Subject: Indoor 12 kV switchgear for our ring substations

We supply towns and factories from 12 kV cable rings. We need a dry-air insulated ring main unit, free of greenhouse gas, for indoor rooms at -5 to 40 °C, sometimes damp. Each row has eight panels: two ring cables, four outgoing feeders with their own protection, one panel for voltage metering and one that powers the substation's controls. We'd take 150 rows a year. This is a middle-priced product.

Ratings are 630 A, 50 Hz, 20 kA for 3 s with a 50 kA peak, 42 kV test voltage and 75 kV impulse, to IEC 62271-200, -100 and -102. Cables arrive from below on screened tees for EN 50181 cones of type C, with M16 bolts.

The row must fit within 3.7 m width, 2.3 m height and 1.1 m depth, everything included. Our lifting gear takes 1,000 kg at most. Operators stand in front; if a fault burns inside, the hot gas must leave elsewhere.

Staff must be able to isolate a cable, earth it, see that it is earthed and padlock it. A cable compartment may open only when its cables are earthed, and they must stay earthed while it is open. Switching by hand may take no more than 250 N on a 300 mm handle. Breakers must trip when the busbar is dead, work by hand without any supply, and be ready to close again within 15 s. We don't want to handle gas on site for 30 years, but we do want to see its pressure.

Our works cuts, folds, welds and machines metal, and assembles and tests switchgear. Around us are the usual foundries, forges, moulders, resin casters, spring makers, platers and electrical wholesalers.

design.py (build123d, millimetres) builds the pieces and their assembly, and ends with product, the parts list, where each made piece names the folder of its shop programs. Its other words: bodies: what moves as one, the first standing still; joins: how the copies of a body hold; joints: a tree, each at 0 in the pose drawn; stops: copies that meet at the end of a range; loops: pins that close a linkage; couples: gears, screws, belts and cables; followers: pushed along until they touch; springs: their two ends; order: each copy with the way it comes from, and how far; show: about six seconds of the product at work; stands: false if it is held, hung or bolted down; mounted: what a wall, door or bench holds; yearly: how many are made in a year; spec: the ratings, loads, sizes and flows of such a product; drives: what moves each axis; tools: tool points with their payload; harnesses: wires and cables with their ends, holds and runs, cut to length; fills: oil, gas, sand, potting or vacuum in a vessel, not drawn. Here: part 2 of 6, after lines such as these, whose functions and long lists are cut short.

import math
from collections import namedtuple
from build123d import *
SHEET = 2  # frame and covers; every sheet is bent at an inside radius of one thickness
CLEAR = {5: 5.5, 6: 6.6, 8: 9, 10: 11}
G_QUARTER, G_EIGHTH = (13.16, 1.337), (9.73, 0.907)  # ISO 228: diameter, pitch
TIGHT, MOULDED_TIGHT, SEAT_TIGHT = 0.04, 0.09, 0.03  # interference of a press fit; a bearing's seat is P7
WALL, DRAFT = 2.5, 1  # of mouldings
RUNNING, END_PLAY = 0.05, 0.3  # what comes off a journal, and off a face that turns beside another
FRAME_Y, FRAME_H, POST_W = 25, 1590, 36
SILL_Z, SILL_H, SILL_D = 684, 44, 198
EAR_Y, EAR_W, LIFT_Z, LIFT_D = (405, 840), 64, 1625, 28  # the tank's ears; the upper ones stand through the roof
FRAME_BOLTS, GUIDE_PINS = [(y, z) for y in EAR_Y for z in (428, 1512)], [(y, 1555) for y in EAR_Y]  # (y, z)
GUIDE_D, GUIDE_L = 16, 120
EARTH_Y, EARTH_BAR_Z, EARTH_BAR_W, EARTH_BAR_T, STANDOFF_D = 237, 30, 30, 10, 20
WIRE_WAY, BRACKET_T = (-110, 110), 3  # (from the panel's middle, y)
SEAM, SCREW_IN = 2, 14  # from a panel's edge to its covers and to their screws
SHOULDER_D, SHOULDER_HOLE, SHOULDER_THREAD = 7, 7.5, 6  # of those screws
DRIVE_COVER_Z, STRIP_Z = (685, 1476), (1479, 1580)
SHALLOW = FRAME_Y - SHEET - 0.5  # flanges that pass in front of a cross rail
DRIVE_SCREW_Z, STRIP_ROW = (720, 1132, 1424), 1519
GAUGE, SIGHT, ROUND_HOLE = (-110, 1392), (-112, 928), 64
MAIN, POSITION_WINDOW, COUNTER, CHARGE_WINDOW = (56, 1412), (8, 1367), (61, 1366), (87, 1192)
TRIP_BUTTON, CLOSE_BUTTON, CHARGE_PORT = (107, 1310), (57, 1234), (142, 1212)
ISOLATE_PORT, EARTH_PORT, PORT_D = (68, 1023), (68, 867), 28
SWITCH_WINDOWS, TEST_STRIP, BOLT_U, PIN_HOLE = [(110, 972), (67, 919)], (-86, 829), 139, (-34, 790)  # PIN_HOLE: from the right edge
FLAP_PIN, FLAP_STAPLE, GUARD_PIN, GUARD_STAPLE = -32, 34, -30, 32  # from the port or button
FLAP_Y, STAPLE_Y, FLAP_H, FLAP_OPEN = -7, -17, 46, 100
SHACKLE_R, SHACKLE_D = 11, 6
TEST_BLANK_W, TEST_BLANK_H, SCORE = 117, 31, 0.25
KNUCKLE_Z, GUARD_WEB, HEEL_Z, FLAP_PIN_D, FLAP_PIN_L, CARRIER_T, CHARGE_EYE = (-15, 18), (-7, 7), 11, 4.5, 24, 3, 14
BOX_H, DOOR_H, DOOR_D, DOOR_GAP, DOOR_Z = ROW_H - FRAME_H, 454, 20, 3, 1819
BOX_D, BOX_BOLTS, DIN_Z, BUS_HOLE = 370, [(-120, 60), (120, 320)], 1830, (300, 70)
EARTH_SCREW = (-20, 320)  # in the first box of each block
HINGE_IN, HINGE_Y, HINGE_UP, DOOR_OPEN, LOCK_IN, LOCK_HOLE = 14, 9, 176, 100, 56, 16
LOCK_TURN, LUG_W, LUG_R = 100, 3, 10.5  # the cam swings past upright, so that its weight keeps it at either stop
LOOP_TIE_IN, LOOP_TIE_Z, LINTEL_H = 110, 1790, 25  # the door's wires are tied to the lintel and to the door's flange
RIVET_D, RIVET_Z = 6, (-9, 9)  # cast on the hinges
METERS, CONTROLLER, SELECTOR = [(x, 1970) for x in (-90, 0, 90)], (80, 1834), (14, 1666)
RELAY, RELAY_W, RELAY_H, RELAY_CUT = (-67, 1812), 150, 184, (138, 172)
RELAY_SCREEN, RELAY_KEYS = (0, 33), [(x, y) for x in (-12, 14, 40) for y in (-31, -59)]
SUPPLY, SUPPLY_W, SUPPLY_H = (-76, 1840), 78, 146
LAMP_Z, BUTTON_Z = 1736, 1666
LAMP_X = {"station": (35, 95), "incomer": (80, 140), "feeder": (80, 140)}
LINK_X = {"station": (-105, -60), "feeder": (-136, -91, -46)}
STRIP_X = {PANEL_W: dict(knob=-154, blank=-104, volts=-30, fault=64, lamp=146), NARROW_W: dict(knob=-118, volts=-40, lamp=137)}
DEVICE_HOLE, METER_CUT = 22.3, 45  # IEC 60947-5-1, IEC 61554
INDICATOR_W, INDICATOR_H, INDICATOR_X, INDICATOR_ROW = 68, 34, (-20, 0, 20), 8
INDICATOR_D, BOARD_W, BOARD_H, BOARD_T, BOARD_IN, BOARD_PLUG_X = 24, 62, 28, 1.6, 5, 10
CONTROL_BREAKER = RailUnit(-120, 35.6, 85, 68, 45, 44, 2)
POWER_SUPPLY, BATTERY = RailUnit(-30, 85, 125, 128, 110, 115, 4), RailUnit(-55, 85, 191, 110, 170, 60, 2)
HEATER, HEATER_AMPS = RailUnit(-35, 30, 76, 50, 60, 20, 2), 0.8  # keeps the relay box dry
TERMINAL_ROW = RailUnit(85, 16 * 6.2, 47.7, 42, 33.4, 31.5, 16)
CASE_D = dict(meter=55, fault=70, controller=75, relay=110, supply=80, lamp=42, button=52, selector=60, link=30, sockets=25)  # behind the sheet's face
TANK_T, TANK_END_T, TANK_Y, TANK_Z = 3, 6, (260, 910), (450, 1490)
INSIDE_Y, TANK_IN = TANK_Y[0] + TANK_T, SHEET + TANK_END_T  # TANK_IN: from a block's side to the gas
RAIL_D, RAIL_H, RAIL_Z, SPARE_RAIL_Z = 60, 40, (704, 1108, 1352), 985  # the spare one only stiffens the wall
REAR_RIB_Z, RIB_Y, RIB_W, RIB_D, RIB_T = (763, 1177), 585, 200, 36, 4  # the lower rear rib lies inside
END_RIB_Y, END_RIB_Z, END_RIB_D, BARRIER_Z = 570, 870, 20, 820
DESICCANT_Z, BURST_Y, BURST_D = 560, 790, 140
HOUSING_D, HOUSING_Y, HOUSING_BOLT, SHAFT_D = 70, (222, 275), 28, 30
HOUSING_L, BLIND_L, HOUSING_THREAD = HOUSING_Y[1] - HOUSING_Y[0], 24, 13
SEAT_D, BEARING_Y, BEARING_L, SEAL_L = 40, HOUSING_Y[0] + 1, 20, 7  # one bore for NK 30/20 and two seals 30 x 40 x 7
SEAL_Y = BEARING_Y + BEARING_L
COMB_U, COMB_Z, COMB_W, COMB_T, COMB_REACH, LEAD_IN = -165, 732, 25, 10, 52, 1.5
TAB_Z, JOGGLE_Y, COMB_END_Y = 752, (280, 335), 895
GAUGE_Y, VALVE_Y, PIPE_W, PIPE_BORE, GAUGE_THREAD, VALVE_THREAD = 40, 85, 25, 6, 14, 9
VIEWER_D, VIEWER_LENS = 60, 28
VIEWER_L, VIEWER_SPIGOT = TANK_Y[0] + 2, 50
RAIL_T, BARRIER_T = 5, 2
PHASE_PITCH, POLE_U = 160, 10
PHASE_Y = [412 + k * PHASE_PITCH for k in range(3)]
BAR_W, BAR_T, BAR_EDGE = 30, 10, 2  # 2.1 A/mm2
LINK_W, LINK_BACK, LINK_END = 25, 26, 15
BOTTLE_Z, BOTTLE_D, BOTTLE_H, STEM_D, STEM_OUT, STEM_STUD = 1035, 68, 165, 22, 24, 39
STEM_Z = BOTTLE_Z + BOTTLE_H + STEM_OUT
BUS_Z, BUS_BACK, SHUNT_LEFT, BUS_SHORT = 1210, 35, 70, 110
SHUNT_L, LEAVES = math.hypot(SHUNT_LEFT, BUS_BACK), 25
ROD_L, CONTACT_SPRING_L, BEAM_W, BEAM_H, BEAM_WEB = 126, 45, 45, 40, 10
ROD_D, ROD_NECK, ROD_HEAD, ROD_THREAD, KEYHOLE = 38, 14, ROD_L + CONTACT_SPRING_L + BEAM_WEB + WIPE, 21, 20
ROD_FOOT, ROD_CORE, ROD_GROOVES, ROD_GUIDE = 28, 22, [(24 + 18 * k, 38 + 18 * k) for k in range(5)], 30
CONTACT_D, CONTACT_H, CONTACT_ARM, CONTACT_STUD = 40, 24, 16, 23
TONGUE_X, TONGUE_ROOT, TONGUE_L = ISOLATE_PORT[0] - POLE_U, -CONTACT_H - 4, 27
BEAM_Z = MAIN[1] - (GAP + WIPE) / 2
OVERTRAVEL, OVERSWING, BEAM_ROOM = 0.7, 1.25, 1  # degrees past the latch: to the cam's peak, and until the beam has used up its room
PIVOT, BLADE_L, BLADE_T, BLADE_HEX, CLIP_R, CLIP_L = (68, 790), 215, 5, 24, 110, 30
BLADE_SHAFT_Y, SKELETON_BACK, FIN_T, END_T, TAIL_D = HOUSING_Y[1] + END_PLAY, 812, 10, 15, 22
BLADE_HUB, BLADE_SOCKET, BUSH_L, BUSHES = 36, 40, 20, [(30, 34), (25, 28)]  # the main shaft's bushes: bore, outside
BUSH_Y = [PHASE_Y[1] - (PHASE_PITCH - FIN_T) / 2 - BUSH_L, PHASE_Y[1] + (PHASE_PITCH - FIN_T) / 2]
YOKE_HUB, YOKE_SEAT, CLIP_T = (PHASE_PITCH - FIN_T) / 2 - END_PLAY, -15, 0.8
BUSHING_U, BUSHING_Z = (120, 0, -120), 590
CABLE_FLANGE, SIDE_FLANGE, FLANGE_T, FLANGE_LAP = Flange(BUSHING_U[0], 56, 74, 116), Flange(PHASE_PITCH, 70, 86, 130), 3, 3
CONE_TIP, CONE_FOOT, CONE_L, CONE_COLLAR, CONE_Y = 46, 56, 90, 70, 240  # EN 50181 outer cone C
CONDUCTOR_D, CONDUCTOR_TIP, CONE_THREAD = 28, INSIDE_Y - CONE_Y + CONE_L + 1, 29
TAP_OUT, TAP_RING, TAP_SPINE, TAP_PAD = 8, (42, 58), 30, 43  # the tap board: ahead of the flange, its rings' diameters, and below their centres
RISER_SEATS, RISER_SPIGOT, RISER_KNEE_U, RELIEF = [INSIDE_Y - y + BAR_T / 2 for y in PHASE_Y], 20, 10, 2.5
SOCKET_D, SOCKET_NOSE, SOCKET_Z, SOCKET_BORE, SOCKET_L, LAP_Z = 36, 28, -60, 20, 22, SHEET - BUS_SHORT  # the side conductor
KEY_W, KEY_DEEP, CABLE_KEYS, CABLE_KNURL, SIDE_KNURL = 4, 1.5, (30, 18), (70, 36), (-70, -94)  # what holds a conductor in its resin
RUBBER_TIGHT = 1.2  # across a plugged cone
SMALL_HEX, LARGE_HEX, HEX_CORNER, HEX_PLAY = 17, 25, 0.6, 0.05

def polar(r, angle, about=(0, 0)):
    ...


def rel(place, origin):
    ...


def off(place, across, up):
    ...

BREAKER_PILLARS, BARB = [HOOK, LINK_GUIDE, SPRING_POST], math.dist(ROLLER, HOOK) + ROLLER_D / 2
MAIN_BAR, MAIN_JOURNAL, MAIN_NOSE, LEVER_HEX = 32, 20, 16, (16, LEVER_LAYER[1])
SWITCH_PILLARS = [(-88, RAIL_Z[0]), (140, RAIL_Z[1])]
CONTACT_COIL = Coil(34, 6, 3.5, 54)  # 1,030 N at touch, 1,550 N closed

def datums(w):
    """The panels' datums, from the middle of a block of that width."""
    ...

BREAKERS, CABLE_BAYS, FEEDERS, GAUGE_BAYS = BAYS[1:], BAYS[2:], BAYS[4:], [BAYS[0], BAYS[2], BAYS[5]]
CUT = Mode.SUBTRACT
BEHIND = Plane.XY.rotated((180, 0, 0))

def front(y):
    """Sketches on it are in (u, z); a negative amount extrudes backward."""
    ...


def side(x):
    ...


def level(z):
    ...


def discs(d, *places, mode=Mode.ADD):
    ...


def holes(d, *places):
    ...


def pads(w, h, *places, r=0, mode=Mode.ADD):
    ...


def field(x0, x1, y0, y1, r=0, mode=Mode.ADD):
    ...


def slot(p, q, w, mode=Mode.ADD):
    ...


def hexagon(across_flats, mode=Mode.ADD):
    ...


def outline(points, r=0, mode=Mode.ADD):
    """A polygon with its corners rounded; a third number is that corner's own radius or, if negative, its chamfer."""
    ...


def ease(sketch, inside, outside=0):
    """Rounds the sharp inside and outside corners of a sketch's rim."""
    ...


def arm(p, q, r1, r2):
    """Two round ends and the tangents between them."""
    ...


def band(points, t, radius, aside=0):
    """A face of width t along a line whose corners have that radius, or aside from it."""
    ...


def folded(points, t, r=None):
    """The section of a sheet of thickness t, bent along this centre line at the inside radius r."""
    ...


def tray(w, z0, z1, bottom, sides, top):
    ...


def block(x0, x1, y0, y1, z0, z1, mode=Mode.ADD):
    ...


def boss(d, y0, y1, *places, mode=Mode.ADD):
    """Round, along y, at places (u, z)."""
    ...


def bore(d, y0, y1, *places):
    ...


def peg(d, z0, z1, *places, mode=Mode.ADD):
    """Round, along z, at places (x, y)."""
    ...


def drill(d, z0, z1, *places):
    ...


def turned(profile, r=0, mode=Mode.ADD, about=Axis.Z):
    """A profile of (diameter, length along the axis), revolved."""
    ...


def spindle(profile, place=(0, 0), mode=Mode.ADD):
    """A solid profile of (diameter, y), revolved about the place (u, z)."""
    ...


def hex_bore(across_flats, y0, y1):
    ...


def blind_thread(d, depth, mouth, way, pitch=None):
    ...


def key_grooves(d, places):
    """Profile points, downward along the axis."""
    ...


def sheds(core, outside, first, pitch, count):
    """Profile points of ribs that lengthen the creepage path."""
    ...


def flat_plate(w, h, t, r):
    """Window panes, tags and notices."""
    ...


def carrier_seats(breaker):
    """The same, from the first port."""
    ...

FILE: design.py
def make_port_carrier(breaker, drilled=True):
    """Bonded behind the cover; hinge pins and padlock staples stand out through it. About its first port."""
    seats, foot = carrier_seats(breaker), KNUCKLE_Z[0]
    with BuildPart() as carrier:
        with BuildSketch(front(SHEET)):
            if breaker:
                outline([(-124, -32), (42, -32), (42, 116), (-76, 116), (-124, 40)], 6)
                holes(CHARGE_EYE, rel(CHARGE_WINDOW, CHARGE_PORT))
            else:
                field(-42, 56, EARTH_PORT[1] - ISOLATE_PORT[1] - 30, 24, 6)
                holes(18, *[rel(p, ISOLATE_PORT) for p in SWITCH_WINDOWS])
            for (u, z), pin, _ in seats:
                holes(PORT_D - 2, (u, z))
                field(u + pin - 3, u + pin + 3, z + foot, z + foot + FLAP_PIN_L + 1, mode=CUT)  # the mould's core reaches the pin
        extrude(amount=-CARRIER_T)
        for (u, z), pin, staple in seats:
            with BuildSketch(front(SHEET)):
                field(u + pin - 5, u + pin + 5, z - FLAP_H / 2, z + foot, 1)
            extrude(amount=SHEET + 5 - FLAP_Y, taper=DRAFT / 2)
            with BuildSketch(level(z + foot)):
                field(u + pin - 6, u + pin + 6, FLAP_Y - 6, FLAP_Y)
                holes(9.9, (u + pin, FLAP_Y))
            extrude(amount=-FLAP_H / 2, mode=CUT)
            with BuildSketch(front(SHEET + CARRIER_T)):
                pads(5.5, 3.5, (u + pin, z + (foot - FLAP_H / 2) / 2), r=1)
            extrude(amount=SHEET + CARRIER_T + 5 - FLAP_Y - WALL, taper=DRAFT, mode=CUT)
            block(u + pin - 3, u + pin + 3, FLAP_Y, SHEET, z + foot - 1, z + foot)
            peg(FLAP_PIN_D, z + foot - 1, z + foot + FLAP_PIN_L, (u + pin, FLAP_Y))
            with BuildSketch(front(SHEET)):
                pads(3.4, 16, (u + staple, z))
            tongue = extrude(amount=SHEET + 8 - STAPLE_Y, taper=DRAFT / 2, mode=Mode.PRIVATE).solid()
            add(tongue.fillet(7, tongue.edges().filter_by(Axis.X).group_by(Axis.Y)[0]))
            if drilled:
                with BuildSketch(side(u + staple)):
                    discs(SHACKLE_D + 2, (STAPLE_Y, z))
                extrude(amount=2, both=True, mode=CUT)
    return carrier.part


def heel_tip():
    return polar((-FLAP_Y - 1.5) / math.sin(math.radians(45)), 135 + FLAP_OPEN)


def flap_barrel(web):
    """The knuckle about z, with a heel that meets the cover at FLAP_OPEN. web: from and to in z."""
    (foot, top), fall = KNUCKLE_Z, 10 * math.tan(math.radians(DRAFT))
    with BuildPart(mode=Mode.PRIVATE) as barrel:
        peg(9, foot, HEEL_Z)
        with BuildSketch(level(HEEL_Z)):
            arm((0, 0), heel_tip(), 4.5, 1.5)
        extrude(amount=top - HEEL_Z)
        block(0, 9, -2, WALL - 2, *web)
        with BuildSketch(side(0)):
            outline([(-10, top - fall), (0, top), (10, top - fall), (0, top + 10)])
        extrude(amount=10, both=True, mode=CUT)
        turned([(0, foot), (FLAP_PIN_D + 0.6, foot), (FLAP_PIN_D, top - WALL), (0, top - WALL)], mode=CUT)
    return barrel.part


def make_port_flap():
    left, right, half = 5.5, 70, FLAP_H / 2
    with BuildPart() as flap:
        with BuildSketch(front(-FLAP_Y)):
            field(-10, right, -half, half, 5)
        extrude(amount=2 - FLAP_Y, taper=DRAFT)
        fillet(flap.edges().group_by(Axis.Y)[0], 2)
        with BuildSketch(front(-FLAP_Y)):
            field(-20, right - WALL, WALL - half, half - WALL, WALL)
        extrude(amount=2 - FLAP_Y - WALL, taper=DRAFT, mode=CUT)
        split(bisect_by=side(left).rotated((0, 0, -DRAFT)))
        with BuildSketch(front(-FLAP_Y)):
            field(FLAP_STAPLE - FLAP_PIN - 3.2, right + 5, -8.7, 8.7, 1)
        extrude(amount=10, taper=DRAFT, mode=CUT)
        add(flap_barrel(KNUCKLE_Z))
    return flap.part


def make_button_guard():
    middle, staple, d = (-GUARD_PIN, 0), GUARD_STAPLE - GUARD_PIN, FLAP_H
    with BuildPart() as guard:
        spindle([(d - 0.4, FLAP_Y, 4), (d, -FLAP_Y)], middle)
        add(flap_barrel(GUARD_WEB))
        with BuildSketch(front(WALL - 2)):
            field(6, 9, *GUARD_WEB)
        extrude(amount=FLAP_Y + WALL - 2, taper=DRAFT)
        with BuildSketch(front(-FLAP_Y)):
            field(middle[0], staple + 3, -12, 12, 1)
            field(staple - 3, staple + 5, -8.5, 8.5, 1, CUT)
        extrude(amount=WALL)
        spindle([(d - 2 * WALL - 0.4, FLAP_Y + WALL, -1), (d - 2 * WALL, -FLAP_Y)], middle, CUT)
    return guard.part


def make_padlock_body():
    """Its key stands in its side."""
    with BuildPart() as body:
        with BuildSketch():
            RectangleRounded(38, 15, 6)
        extrude(amount=-34)
        drill(SHACKLE_D, -10, 0, (-SHACKLE_R, 0), (SHACKLE_R, 0))
        with BuildSketch(front(0)):
            field(15, 28, -23, -17)
            discs(20, (33, -20))
            holes(5, (38, -20))
        extrude(amount=1, both=True)
    return body.part


def make_padlock_shackle():
    """About the middle of its bow."""
    with BuildPart() as shackle:
        with BuildSketch():
            discs(SHACKLE_D, (-SHACKLE_R, 0))
        revolve(axis=Axis.Y, revolution_arc=180)
        peg(SHACKLE_D, -27, 0, (-SHACKLE_R, 0), (SHACKLE_R, 0))
    return shackle.part


def make_strip(w):
    x = STRIP_X[w]
    with BuildPart() as strip:
        tray(w - 2 * SEAM, STRIP_Z[0] - STRIP_ROW, STRIP_Z[1] - STRIP_ROW, FRAME_Y, FRAME_Y, SHALLOW)
        block(-w / 2, w / 2, SHALLOW, FRAME_Y, FRAME_H - SILL_H - 1 - STRIP_ROW, 70, CUT)  # clears the head rail
        with BuildSketch(front(0)):
            discs(SHOULDER_HOLE, *[(s * (w / 2 - SCREW_IN), 0) for s in (-1, 1)])
            discs(DEVICE_HOLE, (x["knob"], 0), (x["lamp"], 0))
            pads(INDICATOR_W, INDICATOR_H, (x["volts"], 0))
            if "fault" in x:
                pads(92, METER_CUT, (x["fault"], 0))
        extrude(amount=-SHEET, mode=CUT)
        if "blank" in x:  # scored for one more instrument
            with BuildSketch(front(0)):
                pads(METER_CUT + 1, METER_CUT + 1, (x["blank"], 0))
                pads(METER_CUT - 1, METER_CUT - 1, (x["blank"], 0), mode=CUT)
            extrude(amount=-SCORE, mode=CUT)
    return strip.part


# ======== Relay box

def make_box_shell(w):
    """Floor, back and roof; the roof reaches over the door."""
    with BuildPart() as shell:
        with BuildSketch(side(0)):
            folded([(FRAME_Y, 1), (BOX_D - 1, 1), (BOX_D - 1, BOX_H - 1), (0, BOX_H - 1)], SHEET)
        extrude(amount=w / 2 - 0.5, both=True)
        drill(CLEAR[5], 0, SHEET, *BOX_BOLTS, EARTH_SCREW)
        drill(70, 0, SHEET, WIRE_WAY)
    return shell.part


def make_box_front(w):
    """Door frame and both sides."""
    half = w / 2 - 1.5
    with BuildPart() as frame:
        with BuildSketch(level(SHEET)):
            folded([(-half, BOX_D - SHEET), (-half, FRAME_Y + 1), (half, FRAME_Y + 1), (half, BOX_D - SHEET)], SHEET)
        extrude(amount=BOX_H - 2 * SHEET)
        chamfer(frame.edges().filter_by(Axis.X).group_by(Axis.Y)[-1], SHEET)
        with BuildSketch(front(FRAME_Y)):
            pads(w - 56, BOX_H - 2 * LINTEL_H, (0, BOX_H / 2), r=6)
            pads(8, 3, (LOOP_TIE_IN - w / 2, BOX_H - LINTEL_H / 2), r=1)
            discs(RIVET_D + 0.2, *[(HINGE_IN - w / 2, DOOR_Z - FRAME_H + s * HINGE_UP + z) for s in (-1, 1) for z in RIVET_Z])
        extrude(amount=-SHEET, mode=CUT)
        with BuildSketch(side(0)):
            discs(40, BUS_HOLE)  # control bus from box to box
        extrude(amount=w, both=True, mode=CUT)
    return frame.part


def make_blanking_plug():
    """Shuts the control bus hole at each end of the row"""
    with BuildPart() as plug:
        turned([(0, 2), (42, 2), (45, 0), (39.6, 0), (39.6, -10), (37, -10), (37, 0), (0, 0)])
        clips(20)
    return plug.part


def lock_hole():
    """The knob's lug stops at both ends of its notch."""
    flank = polar(LUG_W / 2, LOCK_TURN + 90)
    with BuildSketch(mode=Mode.PRIVATE) as hole:
        outline([(0, -LUG_W / 2), (LOCK_HOLE, -LUG_W / 2), (LOCK_HOLE, LOCK_HOLE), polar(LOCK_HOLE, LOCK_TURN, flank), flank])
        Circle(LUG_R + 0.5, mode=Mode.INTERSECT)
        discs(LOCK_HOLE)
    return hole.sketch


def make_door(bay):
    """About its middle."""
    w, kind = bay.w - 2 * DOOR_GAP, bay.kind
    with BuildPart() as door:
        tray(w, -DOOR_H / 2, DOOR_H / 2, DOOR_D, DOOR_D, DOOR_D)
        with BuildSketch(front(0).shift_origin((0, 0, -DOOR_Z))):
            add(Pos(bay.w / 2 - LOCK_IN, DOOR_Z) * lock_hole())
            if kind == "station":
                pads(SUPPLY_W - 8, SUPPLY_H - 8, SUPPLY)
            else:
                pads(METER_CUT, METER_CUT, *METERS)
            if kind in LAMP_X:
                discs(DEVICE_HOLE, *[(x, z) for x in LAMP_X[kind] for z in (LAMP_Z, BUTTON_Z)])
            if kind in LINK_X:
                pads(13, 35, *[(x, BUTTON_Z) for x in LINK_X[kind]])
            if bay in CABLE_BAYS:
                pads(METER_CUT, METER_CUT, CONTROLLER)
                discs(DEVICE_HOLE, SELECTOR)
            if kind == "feeder":
                pads(*RELAY_CUT, RELAY)
        extrude(amount=-SHEET, mode=CUT)
        if kind == "incomer":  # scored for a relay
            with BuildSketch(front(0).shift_origin((0, 0, -DOOR_Z))):
                pads(*off(RELAY_CUT, 1, 1), RELAY)
                pads(*off(RELAY_CUT, -1, -1), RELAY, mode=CUT)
            extrude(amount=-SCORE, mode=CUT)
        with BuildSketch(front(0)):
            pads(38, 34, (-w / 2, HINGE_UP), (-w / 2, -HINGE_UP))
        extrude(amount=-DOOR_D, mode=CUT)
        with BuildSketch(side(-w / 2)):
            pads(3, 8, (DOOR_D - 7, LOOP_TIE_Z - DOOR_Z), r=1)
        extrude(amount=SHEET, mode=CUT)
        drill(6.3, -DOOR_H / 2, DOOR_H / 2, (HINGE_IN - bay.w / 2, HINGE_Y))
    return door.part


def make_door_hinge(way, riveted=True):
    """way 1: the upper one, its pin pointing up; -1: the lower one, with a collar that reaches down to the door's bottom flange."""
    foot, reach = FRAME_Y - HINGE_Y, DOOR_H / 2 - HINGE_UP
    collar, behind = way * (reach - SHEET) - END_PLAY * (way > 0), foot + SHEET
    head = [(RIVET_D, behind), (1.5 * RIVET_D, behind), (1.5 * RIVET_D, behind + 2, -1)] if riveted else [(RIVET_D, behind + 4.3)]
    with BuildPart() as hinge:
        with BuildSketch() as body:
            Circle(6.5)
            field(-5, 5, 0, foot)
            ease(body, 2)
        extrude(amount=16, both=True)
        turned([(0, 0), (9, 0), (9, collar), (6, collar), (6, way * (reach + 1), -0.5), (0, way * (reach + 1))])
        for z in RIVET_Z:
            spindle([(RIVET_D, foot), *head], (0, z))
        with BuildSketch(Plane.XY.rotated((0, 0, -DOOR_OPEN))):  # the door's flange meets this rib
            field(DOOR_GAP + SHEET - HINGE_IN, 1, 2, 10)
        extrude(amount=way * (reach - 3 * SHEET))
    return hinge.part


def lock_square(mode):
    """The knob's stem, which wedges in the cam."""
    with BuildSketch(BEHIND.offset(SHEET), mode=Mode.PRIVATE) as square:
        RectangleRounded(*[8.5 + MOULDED_TIGHT * (mode != CUT)] * 2, 1)
    extrude(square.sketch, amount=FRAME_Y + 4, taper=DRAFT / 2, mode=mode)


def make_lock_knob():
    journal = LOCK_HOLE - 0.25
    with BuildPart() as knob:
        turned([(0, 3), (26, 3, 4), (32, 1.5), (32, 0), (journal, 0), (journal, -SHEET - 0.2), (0, -SHEET - 0.2)])
        block(0, LUG_R, -LUG_W / 2, LUG_W / 2, -SHEET, 0)
        with BuildSketch(level(1)):
            SlotOverall(50, 5.5)
        extrude(amount=23, taper=2 * DRAFT)
        fillet(knob.edges().group_by(Axis.Z)[-1], 1.5)
        lock_square(Mode.ADD)
        turned([(0, 0), (3.2, 0, 1), (4, -FRAME_Y - SHEET - 4), (0, -FRAME_Y - SHEET - 4)], mode=CUT)
    return knob.part


def make_lock_cam():
    """Reaches behind the door frame"""
    behind, rim = -FRAME_Y - SHEET, -SHEET - 0.2
    with BuildPart() as cam:
        with BuildSketch(level(behind - 4)):
            arm((0, 0), (34, 0), 13, 8)
        extrude(amount=4, taper=DRAFT)
        turned([(14, behind - 1), (14, behind), (16.4, behind, 1), (17.2, rim), (21.6, rim), (22.4, behind, 1), (25, behind), (25, behind - 1)])
        lock_square(CUT)
    return cam.part


def make_hat_rail():
    """EN 60715, 35 x 7.5, its back in z = 0"""
    with BuildPart() as rail:
        with BuildSketch(side(0)):
            folded([(-17.5, 7), (-13, 7), (-13, 0.5), (13, 0.5), (13, 7), (17.5, 7)], 1, 0.8)
        extrude(amount=150, both=True)
    return rail.part


def wire_entries(unit):
    """(from its middle, from the rail's back)"""
    return [((k + 0.5) * unit.w / unit.ways - unit.w / 2, 7.5 + 0.55 * unit.shoulder) for k in range(unit.ways)]


def rail_device(unit):
    """Breaker, relay, supply, battery, heater or terminals; the rail's back lies in z = 0"""
    _, w, h, depth, nose, shoulder, _ = unit
    with BuildPart() as device:
        with BuildSketch(side(0)):
            field(-h / 2, h / 2, 2, 7.5 + shoulder)
            field(-nose / 2, nose / 2, 2, 7.5 + depth)
            field(-16, 16, 2, 7.5, mode=CUT)
            field(-17.6, 17.6, 6.3, 7.5, mode=CUT)
        extrude(amount=w / 2, both=True)
        for s in (-1, 1):  # wire entries
            bore(4, s * h / 2 - 8, s * h / 2 + 8, *wire_entries(unit))
    return device.part


def make_control_breaker():
    return rail_device(CONTROL_BREAKER)


def make_terminal_row():
    return rail_device(TERMINAL_ROW)


def make_power_supply():
    return rail_device(POWER_SUPPLY)


def make_heater():
    """Its fins stand upright."""
    with BuildPart() as heater:
        add(rail_device(HEATER))
        with BuildSketch(level(7.5 + HEATER.depth)):
            with GridLocations(7, 0, 4, 1):
                Rectangle(5, HEATER.h)
        extrude(amount=-HEATER.depth / 2, mode=CUT)
    return heater.part


# ======== Instruments: the bezel's back in z = 0, the case behind it

def case(w, h, depth):
    """A case for a cut-out of w x h, with two clips that catch behind the sheet."""
    block(0.2 - w / 2, w / 2 - 0.2, 0.2 - h / 2, h / 2 - 0.2, -depth, 0)
    clips(h / 2)


def barrel(depth):
    peg(22, -depth, 0)
    clips(DEVICE_HOLE / 2)


def clips(edge):
    with BuildSketch(side(0), mode=Mode.PRIVATE) as barbs:
        for s in (-1, 1):
            outline([(s * (edge - 1), -SHEET), (s * (edge + 0.5), -SHEET), (s * (edge - 1), -SHEET - 8)])
    extrude(barbs.sketch, amount=2, both=True)


def make_meter():
    with BuildPart() as meter:
        with BuildSketch():
            RectangleRounded(48, 48, 4)
        extrude(amount=8)
        with BuildSketch(level(8)):
            RectangleRounded(41, 41, 2)
            holes(24, (17, -17))  # the movement's cover
        extrude(amount=-3, mode=CUT)
        with BuildSketch(level(5)):
            slot((14, -14), (-16, -13), 0.8)  # pointer
            with Locations((14, -14)), PolarLocations(29, 6, 90, 75, endpoint=True):
                Rectangle(4, 0.8)
        extrude(amount=0.5)
        case(METER_CUT, METER_CUT, CASE_D["meter"])
    return meter.part


def display_unit(w, h, cut, depth, screen, keys):
    """Heater controller and fault indicator: a sunk screen (x0, x1, y0, y1) and round keys."""
    with BuildPart() as unit:
        with BuildSketch():
            RectangleRounded(w, h, 1.5)
        extrude(amount=7)
        block(*screen, 6, 7, CUT)
        peg(6, 7, 8, *keys)
        case(cut, METER_CUT, depth)
    return unit.part


def make_fault_indicator():
    return display_unit(96, 48, 92, CASE_D["fault"], (-30, 36, -6, 16), [(x, -15) for x in (-24, -6, 12, 30)])


def make_climate_controller():
    return display_unit(48, 48, METER_CUT, CASE_D["controller"], (-17, 17, -4, 17), [(x, -14) for x in (-13, 0, 13)])


def make_relay_display():
    return flat_plate(66, 70, 1.5, 2)


def make_protection_relay():
    with BuildPart() as relay:
        with BuildSketch():
            RectangleRounded(RELAY_W, RELAY_H, 8)
        extrude(amount=14)
        fillet(relay.edges().group_by(Axis.Z)[-1], 5)
        with BuildSketch(level(14)):
            RectangleRounded(108, 164, 6)
        extrude(amount=2)
        with BuildSketch(level(16)):
            pads(66, 70, RELAY_SCREEN, r=2)
        extrude(amount=-2, mode=CUT)
        with BuildSketch(level(16)):
            discs(17, *RELAY_KEYS)
            slot((-40, -54), (-40, -41), 11)
        extrude(amount=2)
        drill(4, 15, 16, *[(-44, 60 - 12 * k) for k in range(5)])  # signal diodes
        case(*RELAY_CUT, CASE_D["relay"])
    return relay.part


def make_supply_selector():
    with BuildPart() as selector:
        with BuildSketch():
            RectangleRounded(SUPPLY_W, SUPPLY_H, 3)
        extrude(amount=10)
        block(-14, 14, -5, 52, 8, 10, CUT)
        drill(32, 8, 10, (0, -28))
        case(SUPPLY_W - 8, SUPPLY_H - 8, CASE_D["supply"])
    return selector.part


def make_supply_lever():
    with BuildPart() as lever:
        peg(32, 0, 10)
        with BuildSketch(level(10)):
            arm((0, 0), polar(48, -52), 10, 6)
        extrude(amount=10)
    return lever.part


def make_lamp():
    with BuildPart() as lamp:
        peg(29, 0, 12)
        fillet(lamp.edges().group_by(Axis.Z)[-1], 5)
        barrel(CASE_D["lamp"])
    return lamp.part


def make_push_button():
    with BuildPart() as button:
        turned([(0, 0), (29.5, 0), (29.5, 9), (25.5, 11), (23.5, 11), (23.5, 8), (22, 8), (22, 11), (0, 11)])
        barrel(CASE_D["button"])
    return button.part


def make_light_switch():
    with BuildPart() as switch:
        turned([(0, 0), (29, 0), (29, 7), (25, 10), (0, 10)])
        with BuildSketch(level(10)):
            slot(polar(9, 135), polar(9, -45), 7)
        extrude(amount=14)
        barrel(CASE_D["button"])
    return switch.part


def make_selector():
    with BuildPart() as selector:
        with BuildSketch():
            RectangleRounded(48, 48, 7)
        extrude(amount=6)
        drill(6, -6, 6)
        barrel(CASE_D["selector"])
    return selector.part


def make_selector_knob():
    with BuildPart() as knob:
        peg(6, 0, 6)
        peg(28, 6, 13)
        with BuildSketch(level(13)):
            arm(polar(8, 135), polar(24, -45), 7, 5)
        extrude(amount=14)
    return knob.part


def make_trip_link():
    with BuildPart() as link:
        with BuildSketch():
            RectangleRounded(17, 42, 5)
        extrude(amount=10)
        peg(12, 10, 22, (0, -11), (0, 11))
        block(-4, 4, -11, 11, 10, 16)
        case(13, 35, CASE_D["link"])
    return link.part


def make_test_sockets():
    with BuildPart() as strip:
        with BuildSketch():
            SlotOverall(130, 28)
        extrude(amount=3)
        case(88, 22, CASE_D["sockets"])
        drill(18, 1, 3, (-53, 0), (16, 0), (53, 0))
        drill(4, -10, 3, (-30, 0), (-8, 0), (16, 0))
    return strip.part


def make_voltage_indicator():
    """Case with three lamp windows over three phase sockets; the board is bonded on its two ledges."""
    w, h = INDICATOR_W - 0.2, INDICATOR_H - 0.2
    with BuildPart() as indicator:
        with BuildSketch():
            RectangleRounded(74, 39, 2)
        extrude(amount=5, taper=DRAFT)
        with BuildSketch(BEHIND):
            RectangleRounded(w, h, 2)
        extrude(amount=INDICATOR_D, taper=DRAFT / 2)
        clips(INDICATOR_H / 2)
        with BuildSketch(BEHIND.offset(WALL - 5)):
            RectangleRounded(w - 2 * WALL, h - 2 * WALL, 1)
        extrude(amount=INDICATOR_D + 5, taper=-DRAFT / 2, mode=CUT)
        with BuildSketch(BEHIND.offset(WALL - 5)):
            pads(3, 12, (0.2 - BOARD_W / 2, 0), (BOARD_W / 2 - 0.2, 0))
        extrude(amount=BOARD_IN + 5 - WALL, taper=DRAFT)
        drill(5.3, 0, 5, *[(x, s * INDICATOR_ROW) for x in INDICATOR_X for s in (-1, 1)])
        block(-w / 2, w / 2, -0.5, 0.5, 4.5, 5, CUT)
    return indicator.part


def make_indicator_board():
    """Three rectifiers and flashers fed by the bushing taps"""
    return flat_plate(BOARD_W, BOARD_H, BOARD_T, 1)


def make_gauge():
    """The shoulder of its G1/4 stud in z = 0."""
    with BuildPart() as gauge:
        turned([(3, -11), (13.16, -11), (13.16, 0), (16, 0), (16, 8), (58, 8), (60, 10), (60, 29.5), (62, 29.5), (62, 35.5), (52, 35.5), (52, 30.5), (0, 30.5), (0, 4), (3, 4)])
    return gauge.part


def make_gauge_dial():
    with BuildPart() as dial:
        with BuildSketch(level(30.5)):
            Circle(26)
            with PolarLocations(21, 11, -45, 270, endpoint=True):
                Rectangle(5, 1, mode=CUT)
            slot(polar(-6, 40), polar(17, 40), 2, CUT)  # pointer
        extrude(amount=1)
    return dial.part


# ======== Tank

def three_phases(flange, width, place=(0, 0), mode=Mode.ADD):
    """An outline of that width round a bushing's row of phases."""
    slot(off(place, -flange.pitch, 0), off(place, flange.pitch, 0), width, mode)


def make_tank_wrap(w):
    """Roof, front and floor in one sheet."""
    y0, y1, z0, z1 = TANK_Y[0] + TANK_T / 2, TANK_Y[1] - TANK_T, TANK_Z[0] + TANK_T / 2, TANK_Z[1] - TANK_T / 2
    with BuildPart() as wrap:
        with BuildSketch(side(0)):
            folded([(y1, z1), (y0, z1), (y0, z0), (y1, z0)], TANK_T)
        extrude(amount=w / 2 - TANK_IN, both=True)
        with BuildSketch(front(TANK_Y[0])):
            for u in datums(w):
                discs(HOUSING_D + 0.2, off(MAIN, u, 0), off(PIVOT, u, 0))
                three_phases(CABLE_FLANGE, CABLE_FLANGE.outer - 2 * FLANGE_LAP, (u, BUSHING_Z))
                discs(VIEWER_SPIGOT + 0.2, off(SIGHT, u, 0))
                pads(COMB_W + 0.2, COMB_T + 0.2, (u + COMB_U, TAB_Z + COMB_T / 2))
            discs(2 * PIPE_BORE, off(GAUGE, datums(w)[0], 0))
        extrude(amount=-TANK_T, mode=CUT)
        drill(BURST_D, TANK_Z[0], TANK_Z[0] + TANK_T, (0, BURST_Y))
    return wrap.part


def make_tank_end(ports):
    """ports -1, 1: it faces a neighbour on the left, on the right; 0: blind. Its ears take the frame bolts, the guide pins and, above the roof, the crane's shackles."""
    with BuildPart() as plate:
        with BuildSketch(side(0)) as blank:
            field(*TANK_Y, *TANK_Z)
            for y in EAR_Y:
                field(y - EAR_W / 2, y + EAR_W / 2, FRAME_BOLTS[0][1] - EAR_W / 2, LIFT_Z + EAR_W / 2, 12)
            ease(blank, 6, 2)
            holes(CLEAR[8] if ports > 0 else 8, *FRAME_BOLTS)  # or tapped M8
            holes(LIFT_D, *[(y, LIFT_Z) for y in EAR_Y])
            if ports:
                three_phases(SIDE_FLANGE, SIDE_FLANGE.outer + 0.3, (PHASE_Y[1] + BUS_BACK, BUS_Z), CUT)
                holes(GUIDE_D + (0.1 if ports > 0 else 0.5), *GUIDE_PINS)
        extrude(amount=TANK_END_T / 2, both=True)
    return plate.part


def make_guide_pin():
    """Welded into a tank's right end. It finds the next block before the bus couplers do."""
    with BuildPart() as pin:
        turned([(0, -5), (20, -5), (20, 0), (GUIDE_D, 0), (GUIDE_D, GUIDE_L - 16), (GUIDE_D / 2, GUIDE_L), (0, GUIDE_L)])
    return pin.part


def make_tank_back(w):
    with BuildPart() as wall:
        with BuildSketch(front(0)):
            field(TANK_IN - w / 2, w / 2 - TANK_IN, *TANK_Z)
        extrude(amount=TANK_T)
    return wall.part


def channel(length, w, depth, t):
    """A channel along x, standing on its toes in z = 0."""
    half, top = (w - t) / 2, depth - t / 2
    with BuildPart() as rib:
        with BuildSketch(side(0)):
            folded([(-half, 0), (-half, top), (half, top), (half, 0)], t)
        extrude(amount=length / 2, both=True)
    return rib.part


def make_rib(w):
    """In the one that lies inside the tank, the slots hold the tails of the earth combs."""
    with BuildPart() as rib:
        add(channel(w - 20, RIB_W, RIB_D, RIB_T))
        with BuildSketch(level(RIB_D)):
            pads(COMB_W + 1, COMB_T + 1, *[(u + COMB_U, COMB_Z + COMB_T / 2 - REAR_RIB_Z[0]) for u in datums(w)])
        extrude(amount=-RIB_T, mode=CUT)
    return rib.part


def make_end_rib():
    return channel(590, 300, END_RIB_D, TANK_T)


def make_wall_barrier():
    return flat_plate(560, 620, BARRIER_T, 20)


def rail_holes(w):
    """Places of the drives' bolts, from the rail's middle."""
    return [(u + p, 0) for u in datums(w) for p in sorted({p for p, _ in BREAKER_PILLARS + SWITCH_PILLARS})]


def make_drive_rail(w):
    """Stiffens the tank's front and carries the drives; one hole pattern serves all levels."""
    with BuildPart() as rail:
        with BuildSketch(side(0)):
            field(0, RAIL_D, -RAIL_H / 2, RAIL_H / 2, 1.5 * RAIL_T)
            field(RAIL_T, RAIL_D - RAIL_T, RAIL_T - RAIL_H / 2, RAIL_H / 2 - RAIL_T, RAIL_T / 2, CUT)
        extrude(amount=w / 2 - 10, both=True)
        bore(8, 0, RAIL_T, *rail_holes(w))  # tapped M8
    return rail.part


def make_desiccant():
    with BuildPart() as pack:
        peg(150, -40, 0)
        fillet(pack.edges().group_by(Axis.Z)[0], 10)
    return pack.part


def make_burst_disc():
    with BuildPart() as disc:
        peg(BURST_D + 24, -0.5, 0)
        with BuildSketch(level(-0.5)):
            Rectangle(BURST_D - 10, 1)
            Rectangle(1, BURST_D - 10)
        extrude(amount=0.3, mode=CUT)  # it tears along this cross
    return disc.part


def make_seal_housing(bored=True):
    """Welded through the tank's front; z = 0 is its inner face. Panel 1 has a blind one in place of the breaker's.
    Both seals are pressed in first, open toward the gas; the bearing is pressed in after them and backs them."""
    floor, seat = HOUSING_Y[1] - SEAL_Y - 2 * SEAL_L, SEAT_D - SEAT_TIGHT
    with BuildPart() as housing:
        peg(HOUSING_D, 0, HOUSING_L if bored else BLIND_L)
        chamfer(housing.edges().filter_by(GeomType.CIRCLE), 1)
        if bored:
            turned([(0, 0), (SHAFT_D + 1, 0), (SHAFT_D + 1, floor), (seat, floor), (seat, HOUSING_L - 1), (SEAT_D + 1, HOUSING_L), (0, HOUSING_L)], mode=CUT)
        blind_thread(8, HOUSING_THREAD, (0, HOUSING_BOLT, 0), (0, 0, 1))
    return housing.part


def make_needle_bearing(inside, outside, length):
    with BuildPart() as bearing:
        peg(outside, 0, length)
        chamfer(bearing.edges().filter_by(GeomType.CIRCLE), 0.3)
        drill(inside, 0, length)
    return bearing.part


def make_shaft_seal():
    """Two in tandem, with grease between them. The closed back lies in z = 0; grooves and lips open toward +z."""
    section = [(32, 0), (SEAT_D, 0), (SEAT_D, SEAL_L - 0.7), (SEAT_D - 1, SEAL_L), (37, SEAL_L), (37, 2.5), (34, 2.5), (34, 6), (32, 6), (SHAFT_D, 5), (32, 2)]
    with BuildPart() as seal:
        for k in range(2):
            turned([(d, z + k * SEAL_L) for d, z in section])
    return seal.part


def plain_tube(outside, inside, length):
    with BuildPart() as tube:
        with BuildSketch():
            Circle(outside / 2)
            holes(inside)
        extrude(amount=length)
    return tube.part


def make_contact_viewer():
    """Shows the blades on their earth contacts. Its shoulder, in z = 0, is welded to the tank; the eyepiece stands in the cover."""
    lens, seat, rim = VIEWER_LENS / 2, VIEWER_L - 4, VIEWER_D / 2
    with BuildPart() as viewer:
        with BuildSketch(Plane.XZ):
            with BuildLine():
                Polyline((0, seat + 3), (0, -TANK_T), (VIEWER_SPIGOT / 2, -TANK_T), (VIEWER_SPIGOT / 2, 0), (rim, 0),
                         (rim, VIEWER_L - 1), (rim - 1, VIEWER_L), (lens + 2, VIEWER_L), (lens, seat))
                TangentArc((0, seat + 3), (lens, seat), tangent=(1, 0))
            make_face()
        revolve(axis=Axis.Z)
    return viewer.part


def make_gauge_pipe():
    """Leads from the tank to the gauge at its end and to the fill valve on its top."""
    length = TANK_Y[0] - GAUGE_Y
    with BuildPart() as pipe:
        with BuildSketch():
            Rectangle(PIPE_W, PIPE_W)
        extrude(amount=length)
        drill(PIPE_BORE, 0, length)
        blind_thread(G_QUARTER[0], GAUGE_THREAD, (0, 0, length), (0, 0, -1), G_QUARTER[1])
        blind_thread(G_EIGHTH[0], VALVE_THREAD, (0, PIPE_W / 2, TANK_Y[0] - VALVE_Y), (0, -1, 0), G_EIGHTH[1])
    return pipe.part


def make_fill_valve():
    with BuildPart() as valve:
        with BuildSketch():
            hexagon(17)
        extrude(amount=8)
        peg(9.73, -8, 0)
        peg(15, 8, 30)
        drill(4, -8, 20)
    return valve.part


def comb_cuts():
    """Sections (y, z) of what is milled off each side of the three contacts, from where along them."""
    half = BAR_T / 2
    side_cut = [(half, -1), (half + 4, -1), (half + 4, COMB_T + 1), (half - LEAD_IN - 1, COMB_T + 1), (half, COMB_T - LEAD_IN)]
    return [[(y + s * v, z) for v, z in side_cut] for y in PHASE_Y for s in (-1, 1)], COMB_W / 2 + 7


def make_earth_comb(milled=True):
    """Three earth contacts on one spine; the blades ride on over their chamfers. The spine's tab stands out through the tank's front, clear above
    the drive rail, and is silver-brazed there from outside."""
    mid, tab, (cuts, root) = COMB_T / 2, TAB_Z - COMB_Z + COMB_T / 2, comb_cuts()
    with BuildPart() as comb:
        with BuildSketch() as plan:
            outline([(s * x, y) for s in (1, -1) for x, y in ((COMB_W / 2, JOGGLE_Y[1] + 20), (COMB_W / 2, COMB_END_Y - 15), (5, COMB_END_Y))[::s]])
            for y in PHASE_Y:
                field(0, COMB_REACH, y - BAR_T / 2 - 0.5, y + BAR_T / 2 + 0.5, 4)
            ease(plan, 5)
        extrude(amount=COMB_T)
        with BuildSketch(side(0)):
            folded([(EARTH_Y - BAR_W / 2, tab), (JOGGLE_Y[0], tab), (JOGGLE_Y[1], mid), (JOGGLE_Y[1] + 20, mid)], COMB_T, 1.2 * COMB_T)
        extrude(amount=COMB_W / 2, both=True)
        drill(CLEAR[10], tab - mid, tab + mid, (0, EARTH_Y))
        if milled:
            with BuildSketch(side(root)):
                for cut in cuts:
                    outline(cut)
            extrude(amount=COMB_REACH, mode=CUT)
    return comb.part


# ======== Current path

def make_bushing_flange(flange):
    """Welded gas-tight to the tank. Its outer face lies in z = 0."""
    with BuildPart() as frame:
        with BuildSketch():
            three_phases(flange, flange.outer)
            three_phases(flange, flange.inner, mode=CUT)
        extrude(amount=-FLANGE_T)
    return frame.part


def make_tap_board():
    """Cast into the cable bushing. Its three copper rings are the capacitive taps, about 4 pF each; their solder pads stand out of the resin."""
    phases = [(u, 0) for u in BUSHING_U]
    with BuildPart() as board:
        with BuildSketch() as blank:
            discs(TAP_RING[1], *phases)
            field(BUSHING_U[0], BUSHING_U[-1], -TAP_SPINE - 3, 10 - TAP_SPINE)
            pads(16, TAP_PAD + 5, *[(u, -(TAP_PAD + 5) / 2) for u in BUSHING_U], r=2)
            ease(blank, 1)
            holes(TAP_RING[0], *phases)
        extrude(amount=BOARD_T)
    return board.part


def make_cable_bushing():
    """Three phases in one casting; z = 0 is its flange's face, and the cones point to +z. Each conductor is sheathed as far as its own phase's plane."""
    foot, collar = INSIDE_Y - CONE_Y, CONE_COLLAR
    with BuildPart() as bushing:
        with BuildSketch(level(TAP_OUT + 6)):
            three_phases(CABLE_FLANGE, CABLE_FLANGE.resin)
            holes(CONDUCTOR_D, *[(u, 0) for u in BUSHING_U])
        extrude(amount=-TAP_OUT - 26)
        for u, seat in zip(BUSHING_U, RISER_SEATS):
            back = seat + 15
            turned([(CONDUCTOR_D, back), (48, back, -2), *sheds(48, 66, back + 12, 20, 3), (48, -60), (collar, -30), (collar, foot), (CONE_FOOT, foot),
                    (CONE_TIP, foot + CONE_L, -0.5), (CONDUCTOR_D, foot + CONE_L), *key_grooves(CONDUCTOR_D, CABLE_KEYS)], about=Axis((u, 0, 0), (0, 0, 1)))
        add([make_bushing_flange(CABLE_FLANGE), Pos(0, 0, TAP_OUT) * make_tap_board()], mode=CUT)
    return bushing.part


def make_cable_conductor(phase):
    """Its riser is brazed on its spigot before it is cast in. The tee is bolted into its tip; a knurl passes that torque to the resin."""
    d, tip, seat = CONDUCTOR_D, CONDUCTOR_TIP, RISER_SEATS[phase]
    with BuildPart() as conductor:
        turned([(0, tip), (d - 1, tip), (d, tip - 0.5), *key_grooves(d, CABLE_KEYS), (d, seat), (RISER_SPIGOT - 0.1, seat), (RISER_SPIGOT - 0.1, seat - BAR_T, -0.5), (0, seat - BAR_T)])
        blind_thread(16, CONE_THREAD, (0, 0, tip), (0, 0, -1))
    return conductor.part

def make_side_bushing():
    """Three inner cones for couplers in one casting; their mouths, in z = 0, are flush with the tank's end."""
    phases = (-PHASE_PITCH, 0, PHASE_PITCH)
    with BuildPart() as bushing:
        with BuildSketch():
            three_phases(SIDE_FLANGE, SIDE_FLANGE.resin)
            holes(60, *[(x, 0) for x in phases])
        extrude(amount=-20)
        for x in phases:
            turned([(56, 0), (74, 0), (70, SOCKET_Z), (56, LAP_Z + 3.5, -3), (SOCKET_D, LAP_Z + 3.5), (SOCKET_D, SOCKET_Z - 6), (SOCKET_NOSE, SOCKET_Z - 6),
                    (SOCKET_NOSE, SOCKET_Z), (40, SOCKET_Z)], about=Axis((x, 0, 0), (0, 0, 1)))
        add(Pos(0, 0, FLANGE_T - TANK_END_T) * make_bushing_flange(SIDE_FLANGE), mode=CUT)
    return bushing.part


def make_side_conductor(lap=True):
    """A socket for the coupler's pin at one end; the busbar lies on the lap at the other."""
    d, end, floor = SOCKET_D, LAP_Z - BAR_W, SOCKET_Z - SOCKET_L
    with BuildPart() as conductor:
        turned([(0, floor), (SOCKET_BORE, floor), (SOCKET_BORE, SOCKET_Z - 2), (SOCKET_BORE + 2, SOCKET_Z), (SOCKET_NOSE, SOCKET_Z), (SOCKET_NOSE, SOCKET_Z - 6),
                (d, SOCKET_Z - 6), (d, end, 2), (0, end)])
        if lap:
            block(-d / 2, d / 2, -BAR_T / 2, d / 2, end, LAP_Z + 2, CUT)
            block(-d / 2, d / 2, -d / 2, -1.5 * BAR_T, end, LAP_Z + 2, CUT)
            bore(CLEAR[10], -d / 2, 0, (0, LAP_Z - BAR_W / 2))
    return conductor.part


def make_bus_coupler():
    mouth = SHEET
    half = [(64, 1), (56 + RUBBER_TIGHT, mouth), (40 + RUBBER_TIGHT, mouth + 60), (20, mouth + 60), (20, mouth + 78), (16, mouth + 80), (0, mouth + 80)]
    with BuildPart() as coupler:
        turned(half + [(d, -z) for d, z in reversed(half)])
    return coupler.part


def make_riser(phase):
    """From the blades' pivot down to its conductor, all in its phase's plane. The rear one has a knee, which keeps it from the earth contact."""
    path = [rel((u, BUSHING_Z), PIVOT) for u in [RISER_KNEE_U] * (phase == 2) + [BUSHING_U[phase]]]
    with BuildPart() as riser:
        with BuildSketch(front(0)) as blank:
            for p, q in zip([(0, 0), *path], path):
                slot(p, q, BAR_W)
            discs(56)
            discs(38, path[-1])
            ease(blank, 15)
            holes(30)
            holes(RISER_SPIGOT, path[-1])
        extrude(amount=BAR_T / 2, both=True)
    return riser.part


def make_blade():
    with BuildPart() as blade:
        with BuildSketch(front(0)) as blank:
            Circle(25)
            field(-BAR_W / 2, BAR_W / 2, 0, BLADE_L, 10)
            ease(blank, 15)
            hexagon(BLADE_HEX + 0.15, CUT)
            pads(2, CLIP_L + 0.4, (BAR_W / 2, CLIP_R), mode=CUT)  # seat of the pinch spring
        extrude(amount=BLADE_T / 2, both=True)
    return blade.part


def make_pinch_spring():
    """Snaps round a pair of blades and presses them, with 200 N, on the riser's eye and on the fixed contact."""
    jaw, back = (BAR_T + CLIP_T) / 2 + BLADE_T, (BAR_W + CLIP_T) / 2
    half = [(-back, jaw - 2), (-back, jaw + 4.5), (0, jaw - 0.3), (back - 1, jaw + 4.5)]
    with BuildPart() as clip:
        with BuildSketch():
            folded(half + [(x, -y) for x, y in reversed(half)], CLIP_T, 4 * CLIP_T)
        extrude(amount=CLIP_L / 2, both=True)
    return clip.part


def make_blade_shaft():
    """Along y from the mouth of the socket into which the output crank is plugged. It runs in both end walls of the skeleton; the first blade lies against its hub."""
    length, hub = SKELETON_BACK - BLADE_SHAFT_Y - END_PLAY, PHASE_Y[0] - BAR_T / 2 - BLADE_T - 0.5 - BLADE_SHAFT_Y
    with BuildPart() as shaft:
        spindle([(BLADE_HUB, 0, -0.5), (BLADE_HUB, BLADE_SOCKET + 10), (26, BLADE_SOCKET + 14), *sheds(26, BLADE_HUB, BLADE_SOCKET + 23, 14, 4), (26, hub - 12), (BLADE_HUB, hub - 8),
                 (BLADE_HUB, hub, -1.5), (TAIL_D - 0.3, hub), (TAIL_D - 0.3, length + END_T - 2), (TAIL_D - 3, length + END_T)])
        with BuildSketch(front(hub)) as bar:
            hexagon(BLADE_HEX)
            ease(bar, 0, 2)
        extrude(amount=hub - length)
        hex_bore(SMALL_HEX + 0.1, 0, BLADE_SOCKET + 2)
    return shaft.part


def make_service_contact(machined=True):
    """A forging, cast into the skeleton's floor. The bottle screws on the stud of its head; the blades run on to the wedge of its tongue."""
    tongue, root = TONGUE_X, TONGUE_ROOT
    left, right, half = tongue - BAR_W / 2, tongue + BAR_W / 2, BAR_T / 2
    with BuildPart() as contact:
        with BuildSketch(front(0)):
            outline([(-8, -5), (-8, -CONTACT_H), (left - 2, -CONTACT_H), (left - 2, root - TONGUE_L), (right + 2, root - TONGUE_L), (right + 2, -5, 8)], 3)
        extrude(amount=CONTACT_ARM / 2, both=True, taper=4)
        turned([(0, 0), (CONTACT_D, 0), (CONTACT_D, 4 - CONTACT_H, -2), (0, 2 - CONTACT_H)])
        if machined:
            turned([(0, 0), (8, 0), (8, RELIEF), (10, RELIEF), (10, CONTACT_STUD - 1), (8, CONTACT_STUD), (0, CONTACT_STUD)])  # M10
            with BuildSketch(level(root)):
                pads(2 * BAR_W, 2 * CONTACT_ARM, (tongue, 0))
                outline([(left, -2), (left + 7, -half), (right, -half), (right, half), (left + 7, half), (left, 2)], 2, CUT)
            extrude(amount=-TONGUE_L, mode=CUT)
    return contact.part


def make_skeleton():
    """Carries three poles and both shafts; its fins part the phases. About the pole line, at the bottles' feet, from its front face."""
    y0, parting, lean = HOUSING_Y[1], 50, math.tan(math.radians(0.5))
    poles, back = [y - y0 for y in PHASE_Y], SKELETON_BACK - y0
    main, pivot = rel(MAIN, (POLE_U, BOTTLE_Z)), rel(PIVOT, (POLE_U, BOTTLE_Z))
    bus, beam, top = BUS_Z - BOTTLE_Z, BEAM_Z - BOTTLE_Z, main[1] + 42
    upper = [(90, top), (-40, top), (-40, 290), (-85, 240), (-85, 130), (-55, 100), (-55, -50)]
    walls = [END_T, *[y + (PHASE_PITCH + s * FIN_T) / 2 for y in poles[:2] for s in (-1, 1)], back]
    drafted = lambda x0, x1, a, b, way: [(x, v + s * way * lean * abs(x - parting)) for v, s in ((a, 1), (b, -1)) for x in (x0, parting, x1)[::s]]
    with BuildPart() as skeleton:
        with BuildSketch(front(0), front(back)):
            outline(upper + [(22, -70), (22, pivot[1] - 34), (108, pivot[1] - 34), (108, pivot[1] + 25), (90, pivot[1] + 60)], 12)
        extrude(amount=-END_T)
        with BuildSketch(front(END_T)):
            outline(upper + [(90, -50)], 12)
        extrude(amount=END_T - back)
        with BuildSketch():  # a room for each phase
            for a, b in zip(walls[::2], walls[1::2]):
                outline(drafted(-90, 95, a, b, -1))
        extrude(amount=top, both=True, mode=CUT)
        with BuildSketch(front(1)):  # floor, and the shelf that steadies the bottles
            for slab in ((-36, 82, TONGUE_ROOT, -1), (-45, 55, bus - 45, bus - 35)):
                outline([(x, z, 3 * (x != parting)) for x, z in drafted(*slab, 1)])
        extrude(amount=-back - 1)
        with BuildSketch(side(35)):  # saddles for the busbars
            for y in poles:
                field(y + BUS_BACK - 24, y + PHASE_PITCH / 2 + 2, bus - 40, bus + 14, 3)
                pads(BAR_W + 0.6, BAR_T + 0.3, (y + BUS_BACK, bus + 0.15), mode=CUT)
        extrude(amount=10)
        with BuildSketch(level(pivot[1])):  # a brace, whose notches hold each riser and its blades against the short-circuit force
            field(pivot[0] + BLADE_HUB / 2 + 1, 105, 1, back + 1)
            pads(2 * 29, BAR_T + 2 * BLADE_T + 0.4, *[(pivot[0], y) for y in poles], mode=CUT)
        extrude(amount=15, both=True)
        for y in BUSH_Y:
            boss(46, y - y0, y - y0 + BUSH_L, main)
        drill(BOTTLE_D + 1, 1, bus, *[(0, y) for y in poles])
        block(-BEAM_W / 2 - 0.2, BEAM_W / 2 + 0.2, END_T + 1, back + END_T, beam - BEAM_H / 2 - BEAM_ROOM, top, CUT)  # guides the beam
        bore(BLADE_HUB + 0.3, 0, END_T, main, pivot)
        for y, (_, outside) in zip(BUSH_Y, BUSHES):
            bore(outside + 0.1, y - y0, y - y0 + BUSH_L, main)
        bore(MAIN_BAR, back - 1, back + END_T, main)
        bore(TAIL_D, back, back + END_T, pivot)
        bore(CLEAR[8], 0, END_T, off(main, 0, HOUSING_BOLT), off(pivot, 0, HOUSING_BOLT))
        add([Pos(0, y, 0) * make_service_contact() for y in poles], mode=CUT)
    return skeleton.part


def make_interrupter():
    with BuildPart() as bottle:
        turned([(10, 0), (41, 0), (41, 8), (62, 8), (BOTTLE_D, 14), (BOTTLE_D, BOTTLE_H - 6), (62, BOTTLE_H), (STEM_D + 0.2, BOTTLE_H),
                (STEM_D + 0.2, BOTTLE_H - 40), (0, BOTTLE_H - 40), (0, 25), (10, 25)])
    return bottle.part


def make_moving_stem():
    with BuildPart() as stem:
        peg(STEM_D, BOTTLE_H - 40, BOTTLE_H + STEM_OUT)
        peg(10, BOTTLE_H + STEM_OUT, BOTTLE_H + STEM_OUT + STEM_STUD)  # M10
    return stem.part


def make_shunt():
    """Copper leaves, pressure-welded at both pads; from the moving stem down to the busbar, along +x."""
    mid, low, pitch = BAR_T / 2, BUS_Z + BAR_T - STEM_Z, BAR_T / LEAVES
    line = [(0, mid), (22, mid), (40, mid + 16), (SHUNT_L - 20, low), (SHUNT_L, low)]
    with BuildPart() as shunt:
        with BuildSketch(front(0)):
            add([band(line, pitch - 0.02, 7, (k + 0.5) * pitch - mid) for k in range(LEAVES)])
            pads(28, BAR_T, line[0], line[-1])
        extrude(amount=BAR_W / 2, both=True)
        drill(10.5, low - mid, BAR_T, (0, 0), (SHUNT_L, 0))
    return shunt.part


def make_metering_link():
    """Panel 1 has no interrupters: this bar joins the service contact to the busbar."""
    mid, top = BAR_T / 2, BUS_Z + BAR_T - BOTTLE_Z
    with BuildPart() as link:
        with BuildSketch(front(0)):
            folded([(LINK_END, mid), (-LINK_BACK, mid), (-LINK_BACK, top), (SHUNT_L + LINK_END, top)], BAR_T)
        extrude(amount=LINK_W / 2, both=True)
        drill(CLEAR[10], 0, BAR_T)
        drill(CLEAR[10], top - mid, top + mid, (SHUNT_L, 0))
    return link.part


def make_push_rod():
    """Screwed and bonded on the moving stem, above the nut that clamps the shunt. The contact spring stands on its collar; its head hangs in the beam."""
    with BuildPart() as rod:
        turned([(0, 0), (ROD_FOOT, 0, -1), (ROD_FOOT, ROD_GROOVES[0][1]), (ROD_D, ROD_GROOVES[0][1]), (ROD_D, ROD_L), (KEYHOLE, ROD_L), (KEYHOLE, ROD_L + ROD_GUIDE),
                (ROD_NECK, ROD_L + ROD_GUIDE), (ROD_NECK, ROD_HEAD), (KEYHOLE, ROD_HEAD), (KEYHOLE, ROD_HEAD + 10, -1.5), (0, ROD_HEAD + 10)])
        for z0, z1 in ROD_GROOVES:  # they lengthen the creepage path
            turned([(ROD_CORE, z0), (ROD_D, z0), (ROD_D, z1), (ROD_CORE, z1)], mode=CUT)
        blind_thread(10, ROD_THREAD, (0, 0, 0), (0, 0, 1))
    return rod.part


def make_contact_spring():
    return plain_tube(CONTACT_COIL.outer, CONTACT_COIL.outer - 2 * CONTACT_COIL.wire, CONTACT_SPRING_L)
